**Background**
Contract fabricators weld frames, brackets and pipe flanges in small batches. They run their robots with their own staff and pay for every repair and lost shift. They need a six-axis arc welding robot arm that carries its own wire supply. The cabinet and welding source exist already. We expect to sell 400 arms a year.

**Goals**
- Reach 1,730 mm from the base axis to the wrist centre.
- Carry 20 kg, torch included, with its centre of mass up to 100 mm ahead of the tool face and 100 mm off its axis.
- Turn at 140°/s or more on the three arm axes, 200°/s on the next two and 450°/s at the tool.
- Turn at least ±150° at the base and ±180° at the tool, so that a round seam is welded in one pass.
- Repeat within 0.1 mm at the torch tip.
- Pass the front 900 mm of the arm, with torch and torch cable, through a 300 mm square opening.
- After a full-speed overrun of the base axis, need only a cheap part, changed on site.
- Keep the axis positions with power off and during a battery change.

**Constraints**
- Mass up to 350 kg with feeder and full spool.
- Works cost up to €10,000, without cabinet and welding source.
- Spatter, dust and splashes: IP54, and IP67 at the wrist.
- Welding at 350 A, 60% duty. Torch cable 20 mm thick. Wire spools of 15 kg, up to 300 mm across.
- Floor plates have four M16 threads on a 360 mm square. The torch mount has a 50 mm pilot, six M4 screws on a 66 mm circle and a 4 mm pin.
- The cabinet supplies 200 V three-phase servo power through size 16B plugs.
- The maker has general machining, gear, sheet-metal, welding, moulding and paint shops, and buys castings, forgings, heat treatment and standard drives.

# The design

## What a stretched arm asks of each axis

**1. Size the drives at full stretch.** With estimated masses, holding the arm about J2 takes (35 × 0.38 + 44 × 0.80 + 18 × 1.20 + 4 × 1.57 + 20 × 1.78) × 9.81 ≈ 1,100 N m. The wrist holds 20 × 9.81 × √(0.21² + 0.10²) = 46 N m. Inertia about J1 is about 180 kg m².

| Axis | Needed | Rated / peak, N m | Speed |
|---|---|---|---|
| J1 | 810 N m gives 4.5 rad/s² | 810 / 2,400 | 159°/s |
| J2 | about 1,100 N m holding | 1,078 / 2,695 | 159°/s |
| J3 | about 330 N m holding | 400 / 1,029 | 169°/s |
| J4 | 46 N m, plus about 9 for forearm and head | 60 / 180 | 280°/s |
| J5 | 46 N m, plus about 2 for the head | 71 / 178 | 240°/s |
| J6 | 20 × 9.81 × 0.10 = 20 N m | 39 / 80 | 520°/s |

**2. Put J3's drive in the elbow.** A parallelogram would move its 15.9 kg motor and reducer down to the shoulder. That saves 15.9 × 0.755 × 9.81 = 118 N m, about a tenth of J2's load, but adds a rod and its bearings and limits folding. J2 and J3 therefore each get a bought cycloidal reducer with the motor on its axis, 111:1 and 105:1. The reach adds up as 165 + 755 + √(785² + 200²) = 1,730 mm.

**3. Let the reducers be the joints.** Their main bearings carry the links, so J2 and J3 need no separate bearings. Twelve M12 bolts at 55 kN hold the arm on J2. At 0.15 friction they grip 55 × 0.15 × 3 × (42 + 63 + 72 + 72) = 6,160 N m, against a peak of 2,695.

## Getting the torch line through the opening

**4. Run the torch cable inside.** Over the front 900 mm the forearm takes up 183 mm in height. A cable loop on top, bent at 63 mm radius, would add about 146 mm and miss the 300 mm opening. So J4 is a hollow strain-wave unit with a 22 mm liner bore, and the tool flange has a 44 mm bore.

**5. Keep the wrist motors out of the wrist.** A 60 mm square, 122 mm long motor beside the 152 × 120 mm head would widen it. Two motors lie across the forearm's root instead. One drives J5 by belt and an 80:1 strain-wave unit. The other drives J6 by belt, bevel pair and spur pair: 3 × 2 × 75/13 = 34.6:1. J4 to J6 share one 400 W motor type, which serves the cost aim and the buyer's spares shelf.

**6. Make the last mesh adjustable.** Shims set the bevel pair to 0.03 mm of play. The wrist cap slides to set the spur pair to 0.05 mm. Together they leave 4.4 arcmin at the flange.

## Eleven leads through the base axis

**7. Put J1's motor beside its axis.** A motor on the axis would force the leads outside. At 230 mm radius they would pay out 0.6 m for 150°. A hollow reducer with a 27:83 gear pair gives 36.75 × 83/27 = 113:1 and leaves room for a tube with 52 mm bushes. The leads' squared diameters add up to 977 mm², so they fill 977/52² = 36%.

**8. Coil the leads in the base.** The shortest has about 960 mm free, so 165° twists it by 172°/m if the twist is even. The leads are rated for 360°/m. Above the base, one sleeve crosses J2 and J3. In J4 the wrist motors' leads roll round a drum, apart from the torch cable. The welding line runs outside to the feeder behind the elbow.

## Crashes that stay cheap

**9. Let a pin bend.** At full speed J1 carries about ½ × 180 × 2.775² ≈ 690 J. A soft 28 mm pin under the turret meets a block in the base. With a 24 mm lever it yields at 28³/6 × 355/24 = 54 kN and bends about 30°. Freed from above, it drops into the base and is renewed. Polyurethane buffers stop J2 and J3.

**10. Change batteries without touching the harness.** Pack and board ride on their own hatch. The new pack plugs in before the old one leaves. A 1 F capacitor covers 1 × (3.3 − 2.75)/0.0006 ≈ 920 s with neither.

## Iron below, aluminium above

**11. Cast the links in sand.** At 400 a year, sand patterns cost less than metal dies and allow the cored cable rooms. Weldments would need long seams and stress relief. The base stands still, so it is cheap grey iron. Turret and lower arm are ductile iron: the same arm in aluminium would bend about 2.4 times as much. From the elbow outward weight loads J2 and J3, so elbow, forearm and wrist body are aluminium A356.

## Making
- Sand castings: 1.2° draft, 3 mm of stock on the main machined faces. Bores that must align are finished in one set-up where access allows.
- J1 gears, J6 gear and pinion shaft: 16MnCr5, turned, hobbed and case hardened. J6's spur flanks are ground.
- Stop parts, cable tube, trunnion and flange: milled or turned steel.
- Lids, plates and brackets: laser-cut steel, bent where needed. No dedicated forming tools.
- Wrist cap, J4 plate and pulley guard: milled aluminium.
- Gaskets: NBR cut on steel-rule dies, squeezed from 1.5 to 1.2 mm.
- Bought: motors, reducers, belts, bearings, seals, bevel pair, connectors, feeder, spool hub and torch.

## Assembly and service
1. Fit stop pin and J1 reducer to the turret, then base, cable tube and J1 motor.
2. Fit J2's reducer and motor, the lower arm, then the elbow with J3.
3. Build forearm and wrist on the bench, with the wrist motors' leads laid in the J4 liner. Set both J6 meshes, and fit motors and belts.
4. Bolt in J4 with the forearm, then its plate, motor, belt and lead guard.
5. Pull in the harness with J1 at zero, and coil and grease it. Wire the connector plate 100 mm out from its box.
6. Close the covers, and fill the gear rooms by weight.
7. Fit spool, feeder and torch. Zero J1 to J5 with a 6 mm pin, and J6 with the pin and a gauge.

The wrist belts are reached under the forearm covers. Changing J4's belt means taking off the feeder and unplugging the torch cable and the wrist leads.

## Check against the brief
- **Reach:** met, 1,730 mm.
- **Payload:** met. At full stretch J2 holds about 1,100 N m, and its motor can hold 14.3 × 111 × 0.8 = 1,270. J4's can hold 1.27 × 50 × 46/36 = 81 N m, even without the help of friction, against 55. The 1,078 N m of J2's reducer is a rating for life in motion, not for holding still; constant work at full stretch would shorten that life by about 1 − (1,078/1,100)^(10/3) = 7%. J1's bearing allows 2,450 N m of tilt, so the controller limits J2's acceleration at full reach.
- **Speed:** met at J3 to J6, with 169, 280, 240 and 520°/s against 140, 200, 200 and 450. To be tested at J1 and J2, whose motors turn at about 2,600 rpm for 140°/s, above their rated 2,000. The brief sets each axis's own speed. At full reach with J1 still, J1's bearing lets J2 speed up at 5 rad/s², so J2 is at 140°/s after 2.44²/(2 × 5) = 0.6 rad, or 34°. With J1 at full speed, J2 runs at half speed there. These limits come within 5% of the bearing's 2,450 N m on estimated masses, so they must be set again once the arm is weighed.
- **Turning range:** met at the tool, ±210° against ±180°. Missed at the base: the joint itself turns ±165°, but at the ±150° asked for, leads that take a lasting bend twist to about 150/0.34 = 440°/m, beyond their 360°/m. The leads' life over both ranges is to be tested.
- **Repeatability:** to be tested with each point reached from the same side, as ISO 9283 measures it. Missed if the load reverses, as J6's play alone is 85 × 0.00128 = 0.11 mm at the torch tip, and one arcminute at J1 would be 2,227 × 0.00029 = 0.65 mm there at full stretch. Programs must therefore come to each seam from one side.
- **Opening:** met with the wrist straight, about 260 × 220 mm with the torch, against 300 × 300.
- **Overrun:** to be tested. First it has to be worked out whether J1's main bearing takes the pin's 54 kN as a side load.
- **Position memory:** to be tested. The board's two battery sockets and capacitor are meant for it.
- **Mass:** met, 309 kg with feeder and full spool, against 350.
- **Cost:** not costed. Sand castings, laser-cut parts and the shared wrist motor serve it. Quotes and shop hours must be added up against the €10,000 before release.
- **IP54 and IP67:** to be tested.
- **Welding set:** met for spools, as the cover's mouth is 306 mm, and by rating for current: the cable is rated 400 A and the torch 350 A at 60% duty. How warm the coiled line and the torch cable get inside the closed castings isn't shown, and needs a heat run at that load.
- **Floor and torch interfaces:** met, with four 18 mm holes for M16 on a 360 mm square, and a 50 mm pilot, six M4 threads on 66 mm and a 4 mm pin.
- **Cabinet plugs:** size 16B is met. The six motors alone need 6 × 3 = 18 contacts, more than a plain 16-pole insert has. Inserts that carry the brakes too must be chosen before ordering, and the buyer asked for the cabinet's pin layout.

Weak spots remain. Leads that take a lasting bend may twist to about 490°/m at J1's ends, so the first harness needs an endurance run. That is beyond their 360°/m. More turns in the coil would not help, as the twist then gathers in 165/490 = 0.34 m of straight lead in and below the tube. This straight run needs 165/360 = 0.46 m; whether base and turret have room for it has to be worked out first. The reducer's 64 mm hollow must be confirmed before ordering. J4 to J6 have no hard stops, only the controller's limits; whether these guard the leads well enough, or stops must be added, is to be settled before release. The wire conduit swings out to 470 mm beside the arm, and the buyer must still be asked whether the cells have that room. First castings should be sectioned for voids.

The model below doesn't have the leads' longer straight run yet. It can alter the castings, so it must be settled before we release them.

design.py (build123d, millimetres) builds the pieces and their assembly, and ends with product, the parts list, where each made piece names the folder of its shop programs. Its other words: bodies: what moves as one, the first standing still; joins: how the copies of a body hold; joints: a tree, each at 0 in the pose drawn; couples: gears, screws, belts and cables; cables: drawn only; order: each copy with the way it comes from, and how far; show: about six seconds of the product at work; stands: false if it is held, hung or bolted down; mounted: what a wall, door or bench holds; yearly: how many are made in a year; spec: the ratings, loads, sizes and flows of such a product; drives: what moves each axis; tools: tool points with their payload. Part 1 of 6:

FILE: design.py
"""Six-axis arc welding robot with a hollow wrist: 20 kg payload, 1,730 mm reach."""

from functools import cache
from math import acos, atan2, cos, degrees, hypot, pi, radians, sin, sqrt, tan
from typing import NamedTuple

from build123d import *


# ---------------------------------------------------------------- axes
J2_X, J2_Z = 165, 500  # shoulder axis from J1 and from the floor
ARM_LENGTH = 755  # J2 to J3
J4_OFFSET = 200  # J3 to the J4 line
FOREARM_LENGTH = 785  # along the J4 line to the wrist centre
FLANGE_X = 110  # wrist centre to the tool face
J2_POSE, J3_POSE, J5_POSE = 105, 5, -54  # upward and backward count positive

X, Y, Z = Vector(1, 0, 0), Vector(0, 1, 0), Vector(0, 0, 1)
WORLD = Location()
ARM = Pos(J2_X, 0, J2_Z) * Rot(0, -J2_POSE, 0)  # x from J2 to J3
ELBOW = ARM * Pos(ARM_LENGTH, 0, 0) * Rot(0, 90 - J3_POSE, 0)  # on J3, x along the J4 line
FOREARM = ELBOW * Pos(0, 0, J4_OFFSET)  # x on the J4 line
WRIST = FOREARM * Pos(FOREARM_LENGTH, 0, 0) * Rot(0, -J5_POSE, 0)  # on J5, x along J6

# ---------------------------------------------------------------- shop sizes
DRAFT = 1.2  # on every cast wall
STOCK = 3  # left on cast faces that are machined
BLEND = 4  # in the inside corners of castings
LEAD = 0.5  # chamfer on spigots, bores and shaft ends
SLIP = 0.04  # a spigot is this much under its bore
BOND = 0.03  # a thin bearing's seat is this much over its outer ring, for retaining compound
CLAMP_GAP, SHIM = 0.2, 0.5  # left open beside a ring that screws squeeze; a shim, chosen on assembly
ZERO_PIN = 6  # at an axis's zero this pin passes through a reamed hole in one link into one in the next
TIGHT = 0.03  # a bearing's outer ring is this much over its seat (N7)
SNUG = 0.015  # a shaft is this much over its bearing's bore (m5)
GASKET, GASKET_GAP, GASKET_WIDE = 1.5, 1.2, 8  # rubber sheet, what the screws squeeze it to, and its band
COVER_STOCK = 2 + GASKET_GAP  # left on the joint face of a cast cover
O_CORD, O_GROOVE = 2, (2.9, 1.6)  # O-ring cord, and its groove wide and deep
RUN = 0.1  # between the fixed and the turning part of a bought unit
THIN, THICK, PLATE, HEAVY = 1.52, 2.66, 4.76, 6.35  # sheet gauges
PITCH = {3: 0.5, 4: 0.7, 5: 0.8, 6: 1, 8: 1.25, 10: 1.5, 12: 1.75, 14: 2, 16: 1.5, 20: 1.5, 24: 1.5}
TAP_DRILL = {3: 2.5, 4: 3.3, 5: 4.2, 6: 5, 8: 6.8, 10: 8.5, 12: 10.2, 14: 12, 16: 14.5, 20: 18.5, 24: 22.5}
CLEAR = {3: 3.4, 4: 4.5, 5: 5.5, 6: 6.6, 8: 9, 10: 11, 12: 13.5, 14: 15.5, 16: 18}
CAP_HEAD = {3: (5.5, 2.5), 4: (7, 3), 5: (8.5, 4), 6: (10, 5), 8: (13, 6), 10: (16, 8), 12: (18, 10), 14: (21, 12)}  # ISO 4762: head, key
BUTTON_HEAD = {3: (5.7, 1.65, 2), 4: (7.6, 2.2, 2.5), 5: (9.5, 2.75, 3), 6: (10.5, 3.3, 4), 8: (14, 4.4, 5)}  # ISO 7380: head, height, key


def polar(r, angle, x=0, y=0):
    return x + r * cos(radians(angle)), y + r * sin(radians(angle))


def circle_of(pcd, count, start=0):
    return [polar(pcd / 2, start + 360 * k / count) for k in range(count)]


def corners(w, h, x=0, y=0):
    return [(x + w / 2, y - h / 2), (x + w / 2, y + h / 2), (x - w / 2, y + h / 2), (x - w / 2, y - h / 2)]


def oblong(x0, x1, y0, y1, r):
    """An outline is a list of circles (x, y, r), anticlockwise, joined by their tangents; r under 0 is a hollow bend."""
    return [(x1 - r, y0 + r, r), (x1 - r, y1 - r, r), (x0 + r, y1 - r, r), (x0 + r, y0 + r, r)]


def inset(circles, by):
    return [(x, y, r - by) for x, y, r in circles]


def lean(depth):
    return depth * tan(radians(DRAFT))


# ---------------------------------------------------------------- bought drives
class Servo(NamedTuple):
    name: str
    frame: float
    length: float
    flange: float
    pilot: float
    pilot_high: float
    pcd: float
    bolt: int
    shaft: float
    shaft_long: float
    key: float
    grams: int


class Cycloid(NamedTuple):
    name: str
    output: float
    body: float
    flange: float
    flange_from: float
    flange_to: float
    length: float
    pcd: float
    bolt: int
    bolts: int
    bore: float
    grams: int


class Gear(NamedTuple):
    module: float
    teeth: int
    shift: float = 0
    thinner: float = 0.08  # its half of the backlash

    @property
    def tip(self):
        return self.module * (self.teeth + 2 + 2 * self.shift)


J1_SERVO = Servo("AC servo motor 130 frame 200 V 2 kW 9.55 N m with 24 V brake and absolute encoder", 130, 174, 12, 110, 5, 145, 8, 22, 55, 6, 9200)
J2_SERVO = Servo("AC servo motor 130 frame 200 V 3 kW 14.3 N m with 24 V brake and absolute encoder", 130, 205, 12, 110, 5, 145, 8, 24, 65, 8, 12300)
J3_SERVO = Servo("AC servo motor 110 frame 200 V 1.5 kW 4.8 N m with 24 V brake and absolute encoder", 110, 180, 12, 95, 5, 130, 8, 19, 55, 6, 6600)
WRIST_SERVO = Servo("AC servo motor 60 frame 200 V 400 W 1.27 N m with 24 V brake and absolute encoder", 60, 122, 8, 50, 3, 70, 5, 14, 30, 5, 1700)
SHAFT_COLLAR = 10  # the shoulder on a large motor's shaft
J1_RV = Cycloid("hollow cycloidal reducer RV-100C 36.75:1", 182, 210, 250, 26, 48, 73, 233, 10, 14, 64, 19500)  # the cable tube passes its hollow
J2_RV = Cycloid("cycloidal reducer RV-110E 111:1", 182, 208, 244, 20, 42, 65, 226, 12, 12, 42, 17400)
J3_RV = Cycloid("cycloidal reducer RV-40E 105:1", 135, 160, 190, 24, 46, 72, 175, 8, 16, 34, 9300)
J1_RATIO, J2_RATIO, J3_RATIO, J4_RATIO, J5_RATIO = 36.75, 111, 105, 50, 80
J1_OUTPUT_BOLTS = circle_of(142, 9, -10)
J2_OUTPUT_BOLTS = [polar(r, group + turn) for group in (-5, 115, 235) for r, turn in ((42, 0), (63, 0), (72, 19), (72, -19))]
J3_OUTPUT_BOLTS = [polar(45, group + turn) for group in (90, 270) for turn in (-34, 0, 34)]
J1_PORT, J2_PORT, J3_PORT = (0, 78), polar(72, 175), polar(48, 0)  # grease ways through the carriers, into the base and the arm's hubs
J2_DOWEL, J3_DOWEL, HUB_DOWEL = polar(72, 55), polar(48, 180), (10, 24)  # each clocks the lower arm on its carrier, half in each
DOWEL_HEAD, DOWEL_LAND, DOWEL_THIN = 9.98, 2, 7  # a diamond pin: its two lands bear along the bolt circle, so the pilot alone centres the hub
DOWEL_END_ROOM = 0.5  # the pin is captive between the floors of its two holes, and does not hold the faces apart
HARD_WASHERS = {12: (13, 20, 2), 14: (15, 24, 2.5)}  # ISO 7092, 300 HV: at 55 and 75 kN a bolt they press on the arm with 320 and 280 MPa
CENTRE_GEAR, J1_PINION = Gear(2, 83), Gear(2, 27)
# J6's spur pair is ground after hardening and set to 0.05 of play by the wrist cap, the lapped bevel pair to 0.03 by shims: 4.4 arcmin at the flange
J6_GEAR, J6_PINION = Gear(1.25, 75, -0.4, 0.025), Gear(1.25, 13, 0.4, 0.025)
BEVEL_WHEEL, BEVEL_PINION, BEVEL_FACE = Gear(1.5, 32, 0, 0.015), Gear(1.5, 16, 0, 0.015), 9
BELT_PITCH, BELT_WIDE, BELT_BACK, GROOVE_D = 5, 10, 1.7, 3.175  # HTD 5M
J4_TEETH, J5_TEETH, J6_TEETH = (36, 46), (24, 24), (18, 54)  # on the motor, on the joint
PULLEY_WIDE = 14
MOTOR_WALL, ELBOW_MOTOR_WALL = 19, 14  # between motor and reducer: the bolt holes end blind in it, in the elbow in bosses as high
PLUG_PITCH = 1  # grease and drain plugs are M10x1

# ---------------------------------------------------------------- base
BASE_R, BASE_TOP = 207, 152
FOOT, FOOT_HIGH, FOOT_RELIEF = 418, 20, 130
FLOOR_BOLTS, FLOOR_DOWELS = corners(360, 360), [(188, -140), (188, 140)]  # M16 bolts and 8 mm pins
LIFT_HOLES = corners(298, 382)  # M12, for four swivel eyebolts of 500 kg on a spreader; they come out once the robot stands
BASE_MOUTH = 170  # radius of the opening that the turret's neck runs in
DECK_UNDER, DECK_SEAT = 70, 92
TUNNEL_X, TUNNEL_HALF, TUNNEL_TOP = -211, 150, 146
BASE_ROOM = [(0, -45), (185, -45), (185, 10), (194, 34), (194, 76), (108, 76), (100, DECK_UNDER - STOCK), (30, DECK_UNDER - STOCK), (30, DECK_SEAT + 3),
             (86, DECK_SEAT + 3), (88, DECK_SEAT + 6), (193, DECK_SEAT + 6), (192, 134), (BASE_MOUTH - STOCK, 134), (BASE_MOUTH - STOCK, BASE_TOP + STOCK), (160, 190), (0, 190)]
ZERO_X, ZERO_WIDE, ZERO_TOP = (-239, -178), 20, 160  # the block behind the turret's neck
ZERO_SCREWS, J1_ZERO = [(-189, 0), (-203, 0)], (-226, 0)
ZERO_RELIEF = 2  # under the block, where it reaches over the cast top of the connector box
# J1's stop: a ductile pin under the turret meets a block sunk in the deck. Its sleeve takes a slow overrun. At full speed (690 J) the block's top edge, 24 under the pin's shoulder,
# bends it by 30 degrees at 54 kN, and the block stays elastic. Freed of its screw under the lid, with J1 at 20 degrees, the pin drops into the tunnel and is renewed
STOP_AT, STOP_LONG, STOP_WIDE, STOP_Z, STOP_FOOT = 148, 40, 26, (60, 116), 44
STOP_PIN, STOP_SHANK, STOP_PIN_IN, STOP_SLEEVE, STOP_BOSS = 28, 30, 50, (40, 36), 12
STOP_BOX = (STOP_AT - STOP_LONG / 2, STOP_AT + STOP_LONG / 2, -STOP_WIDE / 2, STOP_WIDE / 2)
STOP_SCREWS, STOP_SCREW_Z = [(STOP_AT - 10, 0), (STOP_AT + 10, 0)], STOP_FOOT + 8  # their heads are sunk: the coil of leads passes under them
J1_OUTLET_Z, J1_OUTLET_Y = 81, 205  # old grease leaves the reducer here, on the far side
LEAD_BOSSES, LEAD_BOSS_Z = [(140, 255), (122, 115)], 62  # radius and angle about J1. They hang under the deck, above the coil; saddles clamp the welding line and the leads of J1 and J2 to them
TRUNK_CLAMP, SHELF_X, SHELF_Z = (30, 52, 42), -168, (13, 21)  # long, wide and high; the first stands on a shelf in the base
BOX_X, BOX_Z, BOX_WALL, BOX_FLANGE = -290, 12, 6, 9
BOX_JOINT, BOX_END, PLATE_OUT = TUNNEL_X - GASKET_GAP, BOX_X + GASKET_GAP, BOX_X - PLATE
BOX_OUTLINE = oblong(-TUNNEL_HALF, TUNNEL_HALF, BOX_Z, TUNNEL_TOP, 10)
BOX_WINDOW, BOX_MOUTH = oblong(-110, 110, 26, 122, 14), oblong(-135, 135, 27, 131, 8)
BOX_SCREWS, EARTH_SCREW = corners(250, 74, 0, 79), (128, 79)
EARTH_ROOM = 26  # through box and gasket: the earth tag lies on the base's bare rear face
PLATE_SCREWS = [(y, z) for y in (-141, 0, 141) for z in (21, 137)]
HEAVY_SOCKETS, HEAVY_SCREWS, HEAVY_CUTOUT = [(104, 85), (48, 85)], corners(32, 103), (35, 86)  # size 16B: power and brakes, encoders and signals
WELD_SOCKET, SPARE_SOCKET, AIR_INLETS, GAS_INLET = (-96, 55), (-68, 110), [(-97, 114), (-122, 114)], (-122, 88)  # M24, M20 and M16 bulkheads
# Battery and board ride on a hatch in the plate, so that the pack is changed with the harness left alone
HATCH_Y, HATCH_Z, HATCH_OUT = -15, 79, PLATE_OUT - GASKET_GAP - PLATE
HATCH, HATCH_MOUTH = (oblong(HATCH_Y - wide / 2, HATCH_Y + wide / 2, HATCH_Z - high / 2, HATCH_Z + high / 2, r) for wide, high, r in ((80, 104, 5), (68, 78, 2)))
HATCH_SCREWS = corners(60, 91, HATCH_Y, HATCH_Z)
BOARD_AT, BOARD_SIZE, BOARD_SCREWS, BOARD_LIFT = (HATCH_Y, 99), (64, 34), corners(56, 26), 8
PACK_AT, PACK_SCREWS = (HATCH_Y, 60), [(-27, 0), (27, 0)]
TUBE_SCREWS = circle_of(85, 4, 45)
BOTTOM_D, BOTTOM_Z, BOTTOM_MOUTH, BOTTOM_SCREWS = 405, 6.5, 372, circle_of(392, 12, 15)  # the cover under the base

# ---------------------------------------------------------------- turret
TURRET_R, TURRET_TOP, TURRET_WALL = 205, 289, 10
NECK_R, NECK_Z = 167, DECK_SEAT + J1_RV.flange_to
SKIRT_R, SKIRT_Z = 242, (166, 182)
SHOULDER_R, UPRIGHT_Y, FLARE_Y = 131, (-62, 22), -112
UPRIGHT = [(187, 190, 18), (505, 195, -298), (J2_X, J2_Z, SHOULDER_R), (6, 480, -26), (24, 432, 20), (-300, 400, -292), (-16, 258, 18)]
GUSSET_X, GUSSET = 126, [(-55, 358, 8), (-152, 290, 4)]  # the rib at the upright's near foot: y, top and half width at each end
GUARD = [(103, 219, 22), (103, 236, 22), (76, 268, 18), (-97, 272, 14), (-97, 211, 14)]
GUARD_Y, GUARD_SCREWS, GUARD_GLAND = -222, [(-100, 208), (0, 205), (104, 206), (78, 277), (-10, 278), (-100, 275)], (-70, 250)
GUARD_JOINT, GUARD_WINDOW, GUARD_CLAMP = GUARD_Y - GASKET_GAP, oblong(-90, 92, 214, 269, 14), (14, 241.5)
SLEEVE_D, SLEEVE_EXIT, SLEEVE_EXIT_ANGLE, SLEEVE_HOLE = 28, (104, -197, 262), 35, 38  # the trunk's plugs pass its holes one by one
SLEEVE_BUSH = SLEEVE_HOLE + 2  # its holes are left as cast, and the bush grips in the widest of them
TUB = [(0, 214), (58, 214), (66, 204), (130, 204), (132, 154), (155, 154), (157, 182), (TURRET_R - TURRET_WALL, 182), (TURRET_R - TURRET_WALL, 277), (0, 277)]
GEAR_ROOM = [(0, 100), (96, 100), (102, 134), (102, 164), (93, 165), (92, 192), (66, 192), (60, 186), (46, 186), (46, 196), (31, 197), (31, 216), (0, 216)]
J1_CENTRES = CENTRE_GEAR.module * (CENTRE_GEAR.teeth + J1_PINION.teeth) / 2
J1_MOTOR_ANGLE, J1_MOTOR_Z = 74, 230
J1_MOTOR = polar(J1_CENTRES, J1_MOTOR_ANGLE)
J1_GEAR_Z, J1_BEARING_Z, J1_SEAL_Z = 170, 189, 201
J1_GEAR_SCREWS = circle_of(110, 6)  # their heads pass the bearing, which is pressed on first
TUB_FLOOR, J1_GREASE = TUB[2][1], [polar(80, 150), polar(80, 210)]
WELL, WELL_WALL = 68, 9  # half the width of the J1 motor's well, which is walled off from the tub and drains outward
LID_X, LID_LAND, LID_Z, LID_GROMMET = -37, 14, TURRET_TOP + GASKET_GAP, (-75, -16)
LID_SCREWS = [polar(191, a) for a in (108, 144, 180, 216, 252)] + [(LID_X - 6, y) for y in (-135, -45, 45, 135)]
LEAD_HOLE = 40  # in lid, deck and elbow: the largest motor plug passes it before the slit bush goes in
DECK_BUSH, DECK_LEADS = (156, 70), [(5, 6, 10), (-4, -6, 6)]  # each lead's place in the bush, and its diameter
LID_LEADS = [(1.5, -3, 10), (0, 9, 6)]  # the same in the lid's grommet
OUTPUT_Y = -108  # both reducers meet the lower arm here
J2_CASE_Y, J2_MOTOR_Y = OUTPUT_Y + J2_RV.flange_to, -20
J2_GREASE = [(0, 96), (0, -96)]
TURRET_PLUG = (200, 345)
# The stops of J2 and J3: a buffer lies in the hollow end of a cast horn on one link, and a cast horn on the other squeezes it
BUFFER_D, BUFFER_LONG, HORN_R = 26, 22, 11
J2_HORNS, J2_HORN_Y = [[(*polar(r, a, J2_X, J2_Z), HORN_R) for a in angles] for r, angles in ((153, (205, 218)), (138, (-49, -64)))], -100  # rear and forward
J2_ZERO_R, J2_ZERO_ANGLE = 138, -27  # on the arm
J2_ZERO = polar(J2_ZERO_R, J2_ZERO_ANGLE + 90, J2_X, J2_Z)
SPOOL_PAD_Y, SPOOL_PAD_BOLTS = 212, corners(40, 44, -48, 242)
SKIRT_HOLES = [polar(226, a) for a in (90, 150, 210, 270)]  # the turret is screwed down through these for milling
FRONT_LUG = (178, 200, 8)  # under the skirt: from, to and half its width

# ---------------------------------------------------------------- lower arm: x from J2, z to the rear
ARM_OUTLINE = [(0, 0, 116), (445, -1507, -1450), (ARM_LENGTH, 0, 88), (600, 4088, -4000)]
ARM_INNER, ARM_PARTING, ARM_OUTER, ARM_WALL = -110, -120, -200, 8
ARM_CROWN = [(-200, 0, 20), (-200, -90, 20), (125, ARM_OUTER + 180, 180), (655, ARM_OUTER + 180, 180), (900, -95, 20), (900, 0, 20)]  # x, y
HUB_FACE, HUB_SEAT = OUTPUT_Y + 3, -130
HUB_RELIEFS = [((0, 0), 26), ((ARM_LENGTH, 0), 26)]  # clear the ends of the input gears
SHOULDER_RECESS, ELBOW_RECESS = [(0, 0, 105), (45, 8, 83)], [(ARM_LENGTH, 0, 78), (702, 8, 51)]
J2_BUFFERS, J2_BUFFER_Y = [polar(153, 17), polar(138, -36)], -98
SHOULDER_HORNS, SHOULDER_HORN_Y = [[(*polar(r, a), HORN_R) for a in angles] for r, angles in ((153, (12, -2)), (138, (-30, -15)))], -70
ELBOW_HORN, ELBOW_HORN_Y = [(*polar(110, a, ARM_LENGTH), HORN_R) for a in (146, 126)], -77
J3_ZERO_R, J3_ZERO_ANGLE = 110, 136
SADDLES, TIE_PLATES, CLAMP_SPAN = [(218, 18), (556, 12)], [(148, 17, 180), (634, 8, 0)], 40
ARM_CLAMP = (330, 14)  # the trunk's last clamp, on the inner wall: far enough from J3 to leave it a long, free bend
WELD_CABLE, TORCH_CABLE = 16, 20  # a robot welding cable of 70 mm2, good for 400 A at 60% duty; the coaxial torch cable

# ---------------------------------------------------------------- elbow: x along the J4 line, z from J3
ELBOW_R, ELBOW_HALF, ELBOW_WALL = 100, 58, 7
ELBOW_NECK = [(0, 0, ELBOW_R), (270, 133, 18), (195, 131, 18), (62, 104, -18)]
ELBOW_TAIL = [(-119, 65, 12), (-119, -2, 12), (-70, -34, 24), (-50, 65, 12)]
J3_CASE_Y, J3_MOTOR_Y = OUTPUT_Y + J3_RV.flange_to, -14
J3_BUFFERS, J3_GREASE = [polar(110, 52), polar(110, -29)], [(0, 71), (0, -71)]  # grease holes
J3_HORNS, J3_BUFFER_Y = [[(*polar(110, a), HORN_R) for a in angles] for angles in ((45, 30), (-22, -7))], -74
J3_HORN_Y = J3_BUFFER_Y - BUFFER_LONG
J3_ZERO, J4_ZERO = polar(J3_ZERO_R, J3_ZERO_ANGLE + 90), (70, 60)  # the second in y and z from the J4 line
BARREL_R, BARREL_X = 79, (160, 300)
J4_OUTPUT_X, J4_SEAT_X, J4_WALL_X = 304, 260, 248
J4_FLANGE, J4_BODY, J4_BORE = 142, 110, 36  # size 32 strain-wave unit
J4_WALL_HOLE = 76  # the wave generator turns in it, so it is milled with the case bore
J4_CASE_BOLTS, J4_OUTPUT_BOLTS, J4_INPUT_SCREWS = circle_of(98, 12, 15), circle_of(132, 12, 15), circle_of(62, 6)
SIDE_Y, SIDE_DEEP, COVER_WALL = -84, 82, 4
SIDE_JOINT = SIDE_Y - GASKET_GAP
SIDE_CROWN_R, SIDE_CROWN_Z, SIDE_EDGE = 420, 145, 14  # the cover is vaulted along the J4 line and falls away toward its top
SIDE_COVER = [(150, 109, 16), (159, 90, 16), (177, 91, 17), (266, 160, 26), (266, 244, 26), (192, 244, 26), (152, 141, -14)]
SIDE_SCREWS = [(181, 257), (277, 257), (282, 157), (217, 108), (175, 165)]
SLEEVE_ENTRY, SLEEVE_ENTRY_ANGLE, SLEEVE_ENTRY_LEAN = (156, -143, 99), 20, 35  # the bush leans outward, so that the trunk clears the arm's rim
ELBOW_BLOCK, BLOCK_SCREWS = (262, 200), [(-30, 0), (30, 0)]
ELBOW_BUSH, GAS_OUTLET, ELBOW_FIXTURE = (178, 92), (140, 74), (202, 112)  # the last takes a screw for milling, then a plug
ELBOW_LEADS = [(*polar(10, angle), d) for angle, d in ((230, 9), (305, 6), (15, 6), (85, 5), (155, 6))]  # J3 power and encoder, J4 power and encoder, feeder
USER_X, USER_Y, USER_SOCKET, USER_AIR = 169, -122, 184, (211, 235)  # spare cores and air for the tool
J4_CENTRES, J4_PLATE = 122, 12
BELT_COVER, BELT_COVER_X, BELT_COVER_EDGE = [(0, 0, 77), (J4_CENTRES, 0, 52)], 88, 14  # y, z from the J4 line
LINER_SEAL, LINER_SEAL_X = (25, 35, 7), 82  # in a boss on the cover
J4_PLATE_SCREWS = circle_of(136, 6, 30)
BELT_COVER_SCREWS = [polar(69, a) for a in (60, 120, 180, 240, 300)] + [polar(44, a, J4_CENTRES) for a in (90, 0, -90)]
J4_PULLEY_X, J4_PULLEY_SCREWS = 131, circle_of(43.5, 6)
# The leads of J5 and J6 pass the J4 plate in a slot that takes their plugs, and roll as a loop between the drum of the pulley guard and the liner's neck.
# From there they lie still, in two grooves of the liner under a steel sleeve, apart from the torch cable in its bore
WRIST_LEADS, LEAD_SLOT, WRIST_POWER, WRIST_ENCODER = (-47, 0), (22, 18), 4.5, 4  # the slot: wide, and long between its end centres
PULLEY_GUARD_X, PULLEY_ROOM, PULLEY_GUARD_SCREWS = (121, 126), 39.5, [polar(49, a) for a in (90, 140, 270)]
DRUM_R, DRUM_WALL, DRUM_X = 59, 4.5, 93
LINER_D, LINER_BORE, LINER_NECK, LINER_X, LINER_SLEEVE = 34, 22, LINER_SEAL[0], (80, 130), (35, 306)
LINER_HOLE, LINER_BUSH_X, LINER_SEAT_X, LINER_FLANGE = 38, (308, 318), 321, (56, 6)  # in the forearm's root; the liner is drawn out forward
LINER_GROOVE, LINER_TURN, LINER_SCREWS = 10.5, 45, [polar(23.5, a) for a in (0, 180, 270)]
LINER_PLAY, LINER_LOCK_X, LINER_LOCK = 0.4, 301, (3, 5)  # the sleeve slides on, and a flush set screw pins it; the reducer's flange keeps the screw in
FEEDER_SCREWS, FEEDER_FEET = [(-121, 69), (-121, 47), (-121, 4)], corners(138, 60, -77, -6)
FEEDER_AT, FEEDER_R, FEEDER_KNOBS = (-77, 189), 72, [(-141, -8), (-15, -8)]
FEEDER_CHEEK = [(-192, 94), (-192, 53), (-137, -14), (-111, -8), (-111, 77), (-126, 77), (-126, 85), (-80, 85), (-78, 94)]
FEEDER_BEND, SPOOL_BEND, THIN_BEND = 8, 10, 2  # inside radii
FEEDER_Z = FEEDER_CHEEK[0][1] + FEEDER_BEND + HEAVY
FEEDER_SHELF, STAY_SCREWS = (-192, 60, 50), [(36, 4), (52, 4)]

# ---------------------------------------------------------------- forearm: x along the J4 line, z above it
FORE_OUTLINE = [(325, 2, 20), (352, 42, 60), (478, -192, -200), (FOREARM_LENGTH, 0, 58), (480, -125, 250), (345, 85, 40)]
FORE_HALF, FORE_TRAY, FORE_FORK, FORE_RIM = 106, 97, 89, 11
FORE_HUB_R, FORE_ROOT_X = 77, J4_OUTPUT_X - 2
FORE_CHIN = [(FORE_ROOT_X, -72, 8), (478, -192, -200), (440, 60, 8), (FORE_ROOT_X, 80, 8)]
FORE_BAY, BAY_HALF = [(332, 55, 12), (480, 55, 12), (480, 106, 12), (345, 93, 25)], 85
BAY_FLOOR, BAY_LEAD_Y, BAY_HOLE = (37, 43), 58, 28
BAY_LEADS = [(3.5, 0, WRIST_ENCODER), (-3.5, 0, WRIST_POWER)]  # in each of its two grommets
FORE_CHANNEL = [(330, -1, 10), (365, -21, -10), (365, -100, 10), (880, -100, 10), (880, 20, 10), (515, 96, 18), (482, 55, -18), (330, 27, 10)]
FORE_SLOT_X = 567  # where the fork begins
FORE_PIPS = [(629, 92), (528, 5)]
FORE_FIXTURE = [(530, 58), (700, 15)]  # the forearm is screwed down through these for milling; set screws in sealant close them
FORE_COVER_DEEP, FORE_JOINT = 24, FORE_HALF + GASKET_GAP
NOSE_SCREW, NOSE_NOTCH = (FOREARM_LENGTH + 51.5, 0), 6  # it holds the cover's nose on the gasket, between two of J5's case bolts; its head lies in an open notch
NOSE_BELT_ROOM = (92, 16)  # diameter and depth to which that screw's boss is cut back, clear of the J6 belt
FORE_SCREWS = [(315, 90), (314, 25), (384, -1), (430, 116), (557, 103), (667, 78), (735, 63), (503, 16), (619, -11), (740, -41), NOSE_SCREW]
J5_MOTOR, J6_MOTOR, MOTOR_SEAT_Y, BELT_Y = (375, 78), (450, 78), 94, 115
PLUG_WINDOWS = [oblong(336, 388, 52, 104, 10), oblong(437, 489, 52, 104, 10)]  # opposite each motor, for the hand that plugs it in
MOTOR_PLATE, MOTOR_PLATE_SCREWS, BELT_ADJUST = (104, 62, 14), corners(86, 30), 4
J5_OUTPUT_Y, J5_SEAT_Y, J5_BOLT_Y = -51, -87, -100
J5_OUTPUT, J5_BODY, J5_FLANGE, J5_SPIGOT = 68, 86, 107, 85  # size 25 strain-wave unit
J5_CASE_BOLTS, J5_OUTPUT_BOLTS = circle_of(96, 10, 18), circle_of(42, 8, 22.5)
TRUNNION_BEARING_Y, J5_ZERO = 92, polar(68, -22)

# ---------------------------------------------------------------- wrist: x along J6
HEAD_X, HEAD_JOINT, CAP_END, HEAD_END = 51, 80, 101, 107
HEAD = [(58, -29, 28), (58, 29, 28), (0, 10, 50), (-44, 36, 22), (-44, -36, 22), (0, -10, 50)]  # y, z
HEAD_NEAR = HEAD[3][0] - HEAD[3][2]
WRIST_Y, WRIST_GAP, EAR_R, EAR_BORE = (J5_OUTPUT_Y - 2, 86), (-37, 22), 40, 56
HEAD_SCREWS = [(66, -42), (66, 42), (-52, 42), (-52, -42)]
# The cap slides along y on two pins in slots; a set screw bears on each pin, and the two set the spur pair's mesh before the cap is screwed tight
HEAD_PINS, HEAD_PIN, HEAD_PIN_IN, MESH_TRAVEL, MESH_SCREW_X = [(77, 24), (-57, -24)], (5, 20), 8, 0.6, 87
HOLLOW = 44  # bore for the torch cable
J6_CENTRES = J6_GEAR.module * (J6_GEAR.teeth + J6_PINION.teeth) / 2
HEAD_SEAL, FLANGE_O_RING = [(0, 0, 54), (J6_CENTRES, 0, 23.5)], (48, 1.5)  # the middle of the cap's O-ring; bore and cord
TRUNNION_SCREWS, J6_GEAR_SCREWS, BEARING_CLAMP_SCREWS = circle_of(65, 4, 45), circle_of(59, 6, 30), circle_of(109, 8, 22.5)
TOOL_SCREWS, TOOL_DOWEL = circle_of(66, 6), polar(33, 90)
J6_ZERO = (72, 0)  # its pin goes through a gauge that sits on the tool's pilot and pin
J6_BEARING, J6_BEARING_X, J6_TEETH_X, GEAR_ROOM_X = (70, 100, 13), 83, (63, 79), 60
# Both shafts of the bevel pair run in angular contact pairs, back to back and preloaded; their centres of pressure lie 36 and 26 apart
PINION_BEARING, PINION_BEARING_X, BEVEL_BEARING, BEVEL_BEARING_Y = (17, 40, 12), (26, 38), (15, 32, 9), (81, 96)
BEVEL_SEAL = (20, 28, 4)  # between the bevel pinion's bearings, on their hardened spacer
WRIST_GREASE_X = 66  # the outlet; the inlet is in the back of the far ear

# ---------------------------------------------------------------- welding set
SPOOL_AT, SPOOL_R, SPOOL_WIDE, SPOOL_COVER_R = (-204, 367), 135, 100, 163
SPOOL_COVER_MOUTH = 306  # passes a 300 mm spool too
SPOOL_ARM = [(-351, 537), (-351, 445), (-110, 204), (-10, 204), (-10, 280), (-46, 280), (-251, 485), (-251, 537)]
SPOOL_ARM_TOP, SPOOL_SHELF, CONDUIT_AT = SPOOL_ARM[0][1] + SPOOL_BEND + HEAVY, 110, (-302, 280)
SPOOL_SCREWS = circle_of(76, 3, 75)
TORCH_BEND_X, TORCH_BEND, TORCH_NECK, NOZZLE = 374, 35, 15, (60, 150, 20)

# ---------------------------------------------------------------- turned pieces: where each starts, then (diameter, up to) outside and inside
TUBE_GROOVE_Z, TRUNNION_GROOVE_Y, CLAMP_GROOVE_X = 78, 82, 97.2
TUBE_Z, TUBE_D, TUBE_BORE, TUBE_BUSH_D, TUBE_BUSH_IN = (DECK_UNDER - 6, 214), 60, 54, 56, 32
CABLE_TUBE = (TUBE_Z[0], [(100, DECK_UNDER), (68 - SLIP, TUBE_GROOVE_Z), (68 - 2 * O_GROOVE[1], TUBE_GROOVE_Z + O_GROOVE[0]), (68 - SLIP, 90), (TUBE_D, TUBE_Z[1])],
              [(TUBE_BUSH_D, TUBE_Z[0] + TUBE_BUSH_IN + 1), (TUBE_BORE, TUBE_Z[1] - TUBE_BUSH_IN - 1), (TUBE_BUSH_D, TUBE_Z[1])])
TUBE_BUSH, BELL_MOUTH = (-TUBE_BUSH_IN, [(TUBE_BUSH_D + 0.1, 0), (TUBE_D - 0.2, 6.5)], [(52, 6.5)]), (7, 60)  # its head passes the tube's seal; the mouth's radius and angle
CENTRE_BLANK = (J1_GEAR_Z, [(CENTRE_GEAR.tip, 186), (86, J1_BEARING_Z), (80 + SNUG, 199)], [(84, J1_GEAR_Z + 4), (70, 199)])
J1_PINION_BLANK = (SHAFT_COLLAR, [(40, 43), (J1_PINION.tip, 61)], [(J1_SERVO.shaft, 55.5), (31, 61)])  # from the motor's flange
J4_SHAFT_BORE = 37
J4_SHAFT = (J4_PULLEY_X + 7, [(50 - SLIP, 149), (50 + SNUG, 157), (53, 236), (70, 242)], [(J4_SHAFT_BORE, 239), (46, 242)])
LINER_END = LINER_SEAT_X + LINER_FLANGE[1]
J4_LINER = (LINER_X[0], [(LINER_NECK, LINER_X[1]), (LINER_D - LINER_PLAY, LINER_BUSH_X[0]), (LINER_NECK, LINER_BUSH_X[1]), (LINER_HOLE - 0.1, LINER_SEAT_X), (LINER_FLANGE[0], LINER_END)], [(LINER_BORE, LINER_END)])
STOP_PIN_TOP = NECK_Z + STOP_PIN_IN
STOP_PIN_BLANK = (NECK_Z - STOP_SLEEVE[1] - 2, [(STOP_PIN, NECK_Z), (STOP_SHANK - SLIP, STOP_PIN_TOP)], [])
BEVEL_BEARING_END, PINION_BEARING_END, J6_BEARING_END = BEVEL_BEARING_Y[1] + BEVEL_BEARING[2], PINION_BEARING_X[1] + PINION_BEARING[2], J6_BEARING_X + J6_BEARING[2]
TRUNNION = (BEVEL_BEARING_Y[0] - 1, [(EAR_BORE - SLIP, TRUNNION_GROOVE_Y), (EAR_BORE - 2 * O_GROOVE[1], TRUNNION_GROOVE_Y + O_GROOVE[0]), (EAR_BORE - SLIP, WRIST_Y[1]), (75 + SNUG, TRUNNION_BEARING_Y + 10), (81, FORE_HALF)],
            [(BEVEL_BEARING[1] - TIGHT / 3, BEVEL_BEARING_Y[0] + BEVEL_BEARING[2]), (BEVEL_SEAL[1], BEVEL_BEARING_Y[1]), (BEVEL_BEARING[1] - TIGHT / 3, FORE_HALF)])
WHEEL_X, WHEEL_BORE, NECK_FILLET = (10, PINION_BEARING_X[0] - SHIM), 14, 1.5  # the bevel wheel's hub
PINION_SHAFT = (WHEEL_X[0] + 0.5, [(WHEEL_BORE - SLIP / 4, WHEEL_X[1] + CLAMP_GAP), (PINION_BEARING[0] + TIGHT / 3, PINION_BEARING_END), (21, PINION_BEARING_END + 1.5), (14, J6_TEETH_X[0]), (J6_PINION.tip, J6_TEETH_X[1])], [])
J6_GEAR_BLANK = (53, [(50, J6_TEETH_X[0]), (J6_GEAR.tip, J6_TEETH_X[1]), (76, J6_BEARING_X), (J6_BEARING[0] + TIGHT / 3, J6_BEARING_X + 3 - CLAMP_GAP)], [(HOLLOW, J6_BEARING_X + 3 - CLAMP_GAP)])
TOOL_FLANGE = (J6_BEARING_X + 3, [(J6_BEARING[0] + SNUG, J6_BEARING_END), (75, FLANGE_X)], [(HOLLOW, FLANGE_X - 4), (50, FLANGE_X)])
BEARING_CLAMP = (J6_BEARING_END, [(J6_BEARING[1] - SLIP, CLAMP_GROOVE_X), (J6_BEARING[1] - 2 * O_GROOVE[1], CLAMP_GROOVE_X + O_GROOVE[0]), (J6_BEARING[1] - SLIP, CAP_END + CLAMP_GAP), (120, HEAD_END)], [(87, HEAD_END - 8), (90, HEAD_END)])


def pulley_d(teeth):
    return round(teeth * BELT_PITCH / pi - 1.14, 2)


J4_PULLEY = (J4_PULLEY_X, [(pulley_d(J4_TEETH[1]), J4_PULLEY_X + PULLEY_WIDE)], [(J4_SHAFT_BORE, J4_SHAFT[0]), (50, J4_PULLEY_X + PULLEY_WIDE)])
J6_PULLEY = (BEVEL_BEARING_END, [(20, BELT_Y - PULLEY_WIDE / 2), (pulley_d(J6_TEETH[1]), BELT_Y + PULLEY_WIDE / 2)], [(12, BELT_Y + 4), (66, BELT_Y + PULLEY_WIDE / 2)])
TOOTHED = [gear.tip for gear in (CENTRE_GEAR, J1_PINION, J6_GEAR, J6_PINION)] + [pulley_d(J4_TEETH[1]), pulley_d(J6_TEETH[1])]


# ================================================================ sketches and features
def across(way):
    """The two axes in which spots are given on a face that looks along way."""
    return (Y, Z) if way.X else (X, Z) if way.Y else (X, Y)


def spot(way, level, at=(0, 0)):
    u, v = across(way)
    return u * at[0] + v * at[1] + Vector(abs(way.X), abs(way.Y), abs(way.Z)) * level


def looking(way, level=0, at=(0, 0)):
    return Location(Plane(spot(way, level, at), across(way)[0], way))


def shifted(spots, x, y):
    return [(a + x, b + y) for a, b in spots]


def tangents(circles):
    """For each circle: where the outline comes on, its middle, and where it goes off."""
    turns = [atan2(y1 - y0, x1 - x0) - acos((r0 - r1) / hypot(x1 - x0, y1 - y0)) for (x0, y0, r0), (x1, y1, r1) in zip(circles, circles[1:] + circles[:1])]
    arcs = []
    for (x, y, r), on, off in zip(circles, turns[-1:] + turns, turns):
        sweep = (off - on) % (2 * pi) - (2 * pi if r < 0 else 0)
        arcs.append([(x + r * cos(a), y + r * sin(a)) for a in (on, on + sweep / 2, off)])
    return arcs


def outline(circles):
    if len(circles) == 1:
        return Face(Wire.make_circle(circles[0][2])).translate(circles[0][:2])
    arcs = tangents(circles)
    return Face(Wire([e for arc, after in zip(arcs, arcs[1:] + arcs[:1]) for e in (Edge.make_three_point_arc(*arc), Edge.make_line(arc[2], after[0]))]))


def polygon(points):
    return Face(Wire.make_polygon(points))


def eased(points, r, keep=()):
    """A polygon with its corners rounded, but for those in keep."""
    face = polygon(points)
    return face.fillet_2d(r, [v for v in face.vertices() if not any(hypot(v.X - x, v.Y - y) < 0.01 for x, y in keep)])


def prism(sketch, way, start, end):
    """The sketch, drawn in the axes across way, from one level to another."""
    sketch = outline(sketch) if isinstance(sketch, list) else sketch
    return Solid.extrude(Plane(spot(way, start), across(way)[0], across(way)[0].cross(across(way)[1])) * sketch, spot(way, end - start))


def round_body(points, way=Z, at=(0, 0)):
    """The section (radius, level), turned about the axis through at."""
    return Solid.revolve(polygon([spot(way, level, (at[0] + r, at[1])) for r, level in points]), 360, Axis(spot(way, 0, at), way))


def round_core(points, way=Z, at=(0, 0), r=BLEND):
    """A turned core; its outer corners, which are the casting's inside corners, are rounded."""
    steps = [Vector(b) - Vector(a) for a, b in zip(points[-1:] + points, points + points[:1])]
    outer = [p for p, u, v in zip(points, steps, steps[1:]) if p[0] and u.cross(v).Z > 0 and min(u.length, v.length) > 2 * r * tan(radians(u.get_angle(v) / 2))]
    face = eased(points, r, [p for p in points if p not in outer])
    return Solid.revolve(Plane(spot(way, 0, at), across(way)[0], across(way)[0].cross(way)) * face, 360, Axis(spot(way, 0, at), way))


def softened(body, r, *ways):
    """The body with the rims of those end faces rounded."""
    return body.fillet(r, [e for way in ways for e in body.faces().sort_by(Axis((0, 0, 0), way))[-1].edges()])


def rod(d, start, end, way=Z, at=(0, 0), bore=0):
    return round_body([(bore / 2, start), (d / 2, start), (d / 2, end), (bore / 2, end)], way, at)


def tapered(circles, way, start, end, edge=0):
    """The outline at level start, drawn in by the draft up to level end, where its edge is rounded."""
    plane = lambda level: Plane(spot(way, level), across(way)[0], across(way)[0].cross(across(way)[1]))
    body = Solid.make_loft([plane(start) * outline(circles).outer_wire(), plane(end) * outline(inset(circles, lean(abs(end - start)))).outer_wire()], True)
    return body.fillet(edge, body.faces().sort_by(Axis((0, 0, 0), spot(way, end - start)))[-1].edges()) if edge else body


def drafted(circles, near, far, edge=0, parting=0):
    """A cast body about its parting plane y = parting."""
    return tapered(circles, Y, parting, near, edge).fuse(tapered(circles, Y, parting, far, edge))


def boss(at, r, start, end, way=Y):
    return round_body([(0, start), (r + lean(abs(end - start)), start), (r, end), (0, end)], way, at)


def crowned(body, crown, edge):
    """The body cut back to a crown, with the new edge rounded."""
    cut = (body & crown).solid()
    top = [f for f in cut.faces() if f.normal_at().Y < -0.5]
    rim = [e for f in top for e in f.edges() if sum(e.is_same(o) for g in top for o in g.edges()) == 1]
    return cut.fillet(edge, rim) if edge else cut


def section(blank, stock=()):
    """Outside and inside line (radius, level) of a turned piece, with its corners chamfered; stock: diameters left over size for grinding."""
    start, *sides = blank
    lines = []
    for steps, out in zip(sides, (1, -1)):
        line, level = [], start
        for k, (d, end) in enumerate(steps):
            r = d / 2 + out * 0.15 * (d in stock)
            beside = (steps[k - 1][0] if k else None, steps[k + 1][0] if k + 1 < len(steps) else None)
            sunk = lambda j: out > 0 and 0 < j < len(steps) - 1 and max(s[0] for s in steps[:j]) > steps[j][0] < max(s[0] for s in steps[j + 1:])
            first, last = (b is None or out * (d - b) > 2.5 * LEAD and not sunk(j) for b, j in zip(beside, (k - 1, k + 1)))
            first, last = (False, False) if d in TOOTHED else (first, last)
            line += [(r - out * LEAD, level), (r, level + LEAD)] if first else [(r, level)]
            line += [(r, end - LEAD), (r - out * LEAD, end)] if last else [(r, end)]
            level = end
        lines.append(line or [(0, start), (0, sides[0][-1][1])])
    return lines


def turned(blank):
    outside, inside = section(blank)
    return round_body(outside + inside[::-1])


class Seat(NamedTuple):
    """A round face or bore, cut from level down to depth; over: metal that stands above level; cored: the hole that is there before."""
    name: str
    way: Vector
    level: float
    at: tuple
    d: float
    depth: float = 0
    over: float = 0
    cored: float = 0
    fit: bool = False

    def cutters(self):
        r, hole = self.d / 2, 0 if self.depth else self.cored / 2
        mouth = [(r, -LEAD), (r + LEAD, 0), (r + LEAD, 0.5)] if self.fit else [(r, self.over + 0.5)]
        return [looking(self.way, self.level, self.at) * round_body([(hole, -self.depth), (r, -self.depth), *mouth, (hole, mouth[-1][1])])]


class Flat(NamedTuple):
    """A flat over (x0, x1, y0, y1): a pocket with corners of radius r, or with r = 0 an open face."""
    name: str
    way: Vector
    level: float
    box: tuple
    over: float
    r: float = 0

    def cutters(self):
        x0, x1, y0, y1 = self.box
        sketch = outline(oblong(*self.box, self.r)) if self.r else polygon([(x0, y0), (x1, y0), (x1, y1), (x0, y1)])
        return [prism(sketch, self.way, self.level, self.level + (self.over + 0.5) * sum(self.way))]

class Holes(NamedTuple):
    """Holes from level down to depth. kind: drill, flat (a counterbore), tap or ream; fine: the pitch of a fine thread."""
    name: str
    way: Vector
    level: float
    spots: list
    d: float
    depth: float
    kind: str = "drill"
    over: float = 0
    fine: float = 0

    @property
    def pitch(self):
        return self.fine or PITCH.get(self.d, 0)

    @property
    def drill(self):
        """Diameter and depth of the drilled hole."""
        return {"tap": (self.d - self.fine if self.fine else TAP_DRILL.get(self.d), self.depth + 2 * self.pitch), "ream": (round(self.d - (0.2 if self.d < 13 else 0.5), 1), self.depth + 1)}.get(self.kind, (self.d, self.depth))

    def places(self, lift=0):
        return [looking(self.way, self.level + lift * sum(self.way), at) for at in self.spots]

    def cutters(self):
        d, deep = self.drill
        line = [(0, self.over + 0.5), (self.d / 2, self.over + 0.5), (self.d / 2, -self.depth)]
        line += [(d / 2, -self.depth), (d / 2, -deep)] * (deep > self.depth) + [(0, -deep - 0.3 * d * (self.kind != "flat"))]
        return [place * round_body(line) for place in self.places()]

    def threads(self):
        return [{"male": False, "d": self.d, "pitch": self.pitch, "from": list(p.position), "to": list(p.position - self.way * self.depth)} for p in self.places()]


class Slots(NamedTuple):
    """Slots d wide through the spots, long between their end centres along the first axis, or upright along the second."""
    name: str
    way: Vector
    level: float
    spots: list
    d: float
    long: float
    depth: float
    upright: bool = False

    def cutters(self):
        out, (du, dv) = sum(self.way), polar(self.long / 2, 90 * self.upright)
        return [prism([(u - du, v - dv, self.d / 2), (u + du, v + dv, self.d / 2)], self.way, self.level + out, self.level - out * self.depth) for u, v in self.spots]


class Groove(NamedTuple):
    """A circlip groove in a bore, from level down by wide."""
    name: str
    way: Vector
    level: float
    at: tuple
    d: float
    wide: float

    def cutters(self):
        return [looking(self.way, self.level, self.at) * rod(self.d, -self.wide, 0)]


class BackFace(NamedTuple):
    """A face that looks away from the spindle, cut through a bore; over: metal that stands beyond level."""
    name: str
    way: Vector
    level: float
    at: tuple
    d: float
    over: float

    def cutters(self):
        return [looking(self.way, self.level, self.at) * rod(self.d, -self.over - 0.5, 0)]


class Bore(NamedTuple):
    """The last cut in a through bore that is roughed from the other side, from level down to depth."""
    name: str
    way: Vector
    level: float
    at: tuple
    d: float
    depth: float

    def cutters(self):
        return [looking(self.way, self.level, self.at) * rod(self.d, -self.depth, 0.5)]


class Track(NamedTuple):
    """An O-ring groove in a face, d wide, along an outline."""
    name: str
    way: Vector
    level: float
    circles: list
    d: float
    depth: float

    def cutters(self):
        out, band = sum(self.way), Face(outline(inset(self.circles, -self.d / 2)).outer_wire(), [outline(inset(self.circles, self.d / 2)).outer_wire()])
        return [prism(band, self.way, self.level + out, self.level - out * self.depth)]


def machine(cuts):
    """Takes the features off the piece that is being built."""
    for cut in cuts.values() if isinstance(cuts, dict) else cuts:
        add(cut.cutters(), mode=Mode.SUBTRACT)


def named(*cuts):
    return {cut.name: cut for cut in cuts}


def flank(gear, teeth):
    """Radius and half angle of an involute tooth of 20 degrees, from its form circle to its tip."""
    m, pitch = gear.module, gear.module * teeth / 2
    base, involute = pitch * cos(radians(20)), lambda a: tan(a) - a
    half = (pi * m / 2 + 2 * gear.shift * m * tan(radians(20)) - gear.thinner) / (2 * pitch) + involute(radians(20))
    low, tip = max(base, hypot(pitch - (1 - gear.shift) * m, (1 - gear.shift) * m / tan(radians(20)))), pitch + m * (1 + gear.shift)
    return [(r, half - involute(acos(base / r))) for r in (low, (low + tip) / 2, tip)]


def gear_sketch(gear):
    points, step = flank(gear, gear.teeth), 2 * pi / gear.teeth
    root = gear.module * (gear.teeth / 2 - 1.25 + gear.shift)
    foot = (root + 0.02 * gear.module, max(points[0][1] + 0.3 * gear.module / root, step / 2 - 0.16 * gear.module / root))
    foot = (foot[0], min(foot[1], step / 2 - 0.05 * gear.module / root))
    knee = (root + 0.3 * (points[0][0] - root), points[0][1] + 0.3 * (foot[1] - points[0][1]))
    edges = []
    for k in range(gear.teeth):
        at = lambda p, side, tooth=k: polar(p[0], degrees(tooth * step + side * p[1]))
        for side in (-1, 1):
            edges += [Edge.make_three_point_arc(*(at(p, side) for p in points)), Edge.make_three_point_arc(*(at(p, side) for p in (points[0], knee, foot)))]
        edges += [Edge.make_line(at(points[2], -1), at(points[2], 1)), Edge.make_line(at(foot, 1), at(foot, -1, k + 1))]
    return Face(Wire(edges))


def groove_floor(teeth):
    """Radius at which the middle of a belt groove's round bottom lies."""
    return pulley_d(teeth) / 2 - 0.6


def belt_grooves(teeth, start, end):
    groove = prism([(groove_floor(teeth), 0, GROOVE_D / 2), (groove_floor(teeth) + 3, 0, GROOVE_D / 2)], Z, start, end)
    return [Rot(0, 0, 360 * k / teeth) * groove for k in range(teeth)]


def keyway(shaft, key):
    """How far a hub's keyway reaches from the axis (DIN 6885)."""
    return shaft / 2 + {3: 1.4, 4: 1.8, 5: 2.3, 6: 2.8, 8: 3.3}[key]


def slab(x0, x1, y0, y1, z0, z1):
    return Solid.make_box(x1 - x0, y1 - y0, z1 - z0, Plane((x0, y0, z0)))


def bar(d, start, way, long):
    return Solid.make_cylinder(d / 2, long, Plane(start, z_dir=way))


# ================================================================ castings: the skin as poured, less its cores, less the machining
CLAMP_HOLES = [(0, -CLAMP_SPAN / 2), (0, CLAMP_SPAN / 2)]
LEAD_BOSSES_AT = [Pos(*polar(r, angle)) * Rot(0, 0, angle + 90) for r, angle in LEAD_BOSSES]


@cache
def base_skin():
    with BuildPart() as skin:
        add(tapered(oblong(-FOOT / 2, FOOT / 2, -FOOT / 2, FOOT / 2, 14), Z, -STOCK, FOOT_HIGH, 3))
        add([boss((0, 0), BASE_R - lean(BASE_TOP), -STOCK, BASE_TOP + STOCK, Z), tapered(oblong(TUNNEL_X - 5.5, -100, -TUNNEL_HALF - 2, TUNNEL_HALF + 2, 6), Z, -STOCK, TUNNEL_TOP)])
        fillet(skin.edges(Select.NEW).filter_by_position(Axis.Z, FOOT_HIGH - 3, TUNNEL_TOP - 1), 2 * BLEND)
    return skin.part


@cache
def base_core():
    with BuildPart() as core:
        add(round_core(BASE_ROOM, r=2 * BLEND))
        add(softened(prism(oblong(-136, 136, 20, 134, 10), X, TUNNEL_X + 15, -110), BLEND, -X))
        add(prism(BOX_WINDOW, X, TUNNEL_X - 45, -150))
        add(tapered(oblong(TUNNEL_X - 50, TUNNEL_X - 5.6, -114, 114, 6), Z, -STOCK, 126))
        add(tapered(oblong(STOP_BOX[0] - 16, 200, -36, 36, 12), Z, 80, STOP_FOOT - 1, BLEND), mode=Mode.SUBTRACT)  # under the stop block
        add([at * tapered(oblong(-11, 11, -29, 29, 8), Z, 80, LEAD_BOSS_Z - 2) for at in LEAD_BOSSES_AT], mode=Mode.SUBTRACT)
        add(tapered(oblong(-13, 13, 80, 204, 6), Z, 80, DECK_UNDER - STOCK, BLEND), mode=Mode.SUBTRACT)  # under the grease way
        add(prism(oblong(TUNNEL_X + 2, SHELF_X + 18, -32, 32, 6), Z, SHELF_Z[0] - 1, SHELF_Z[1]), mode=Mode.SUBTRACT)  # the trunk clamp's shelf
    return core.part
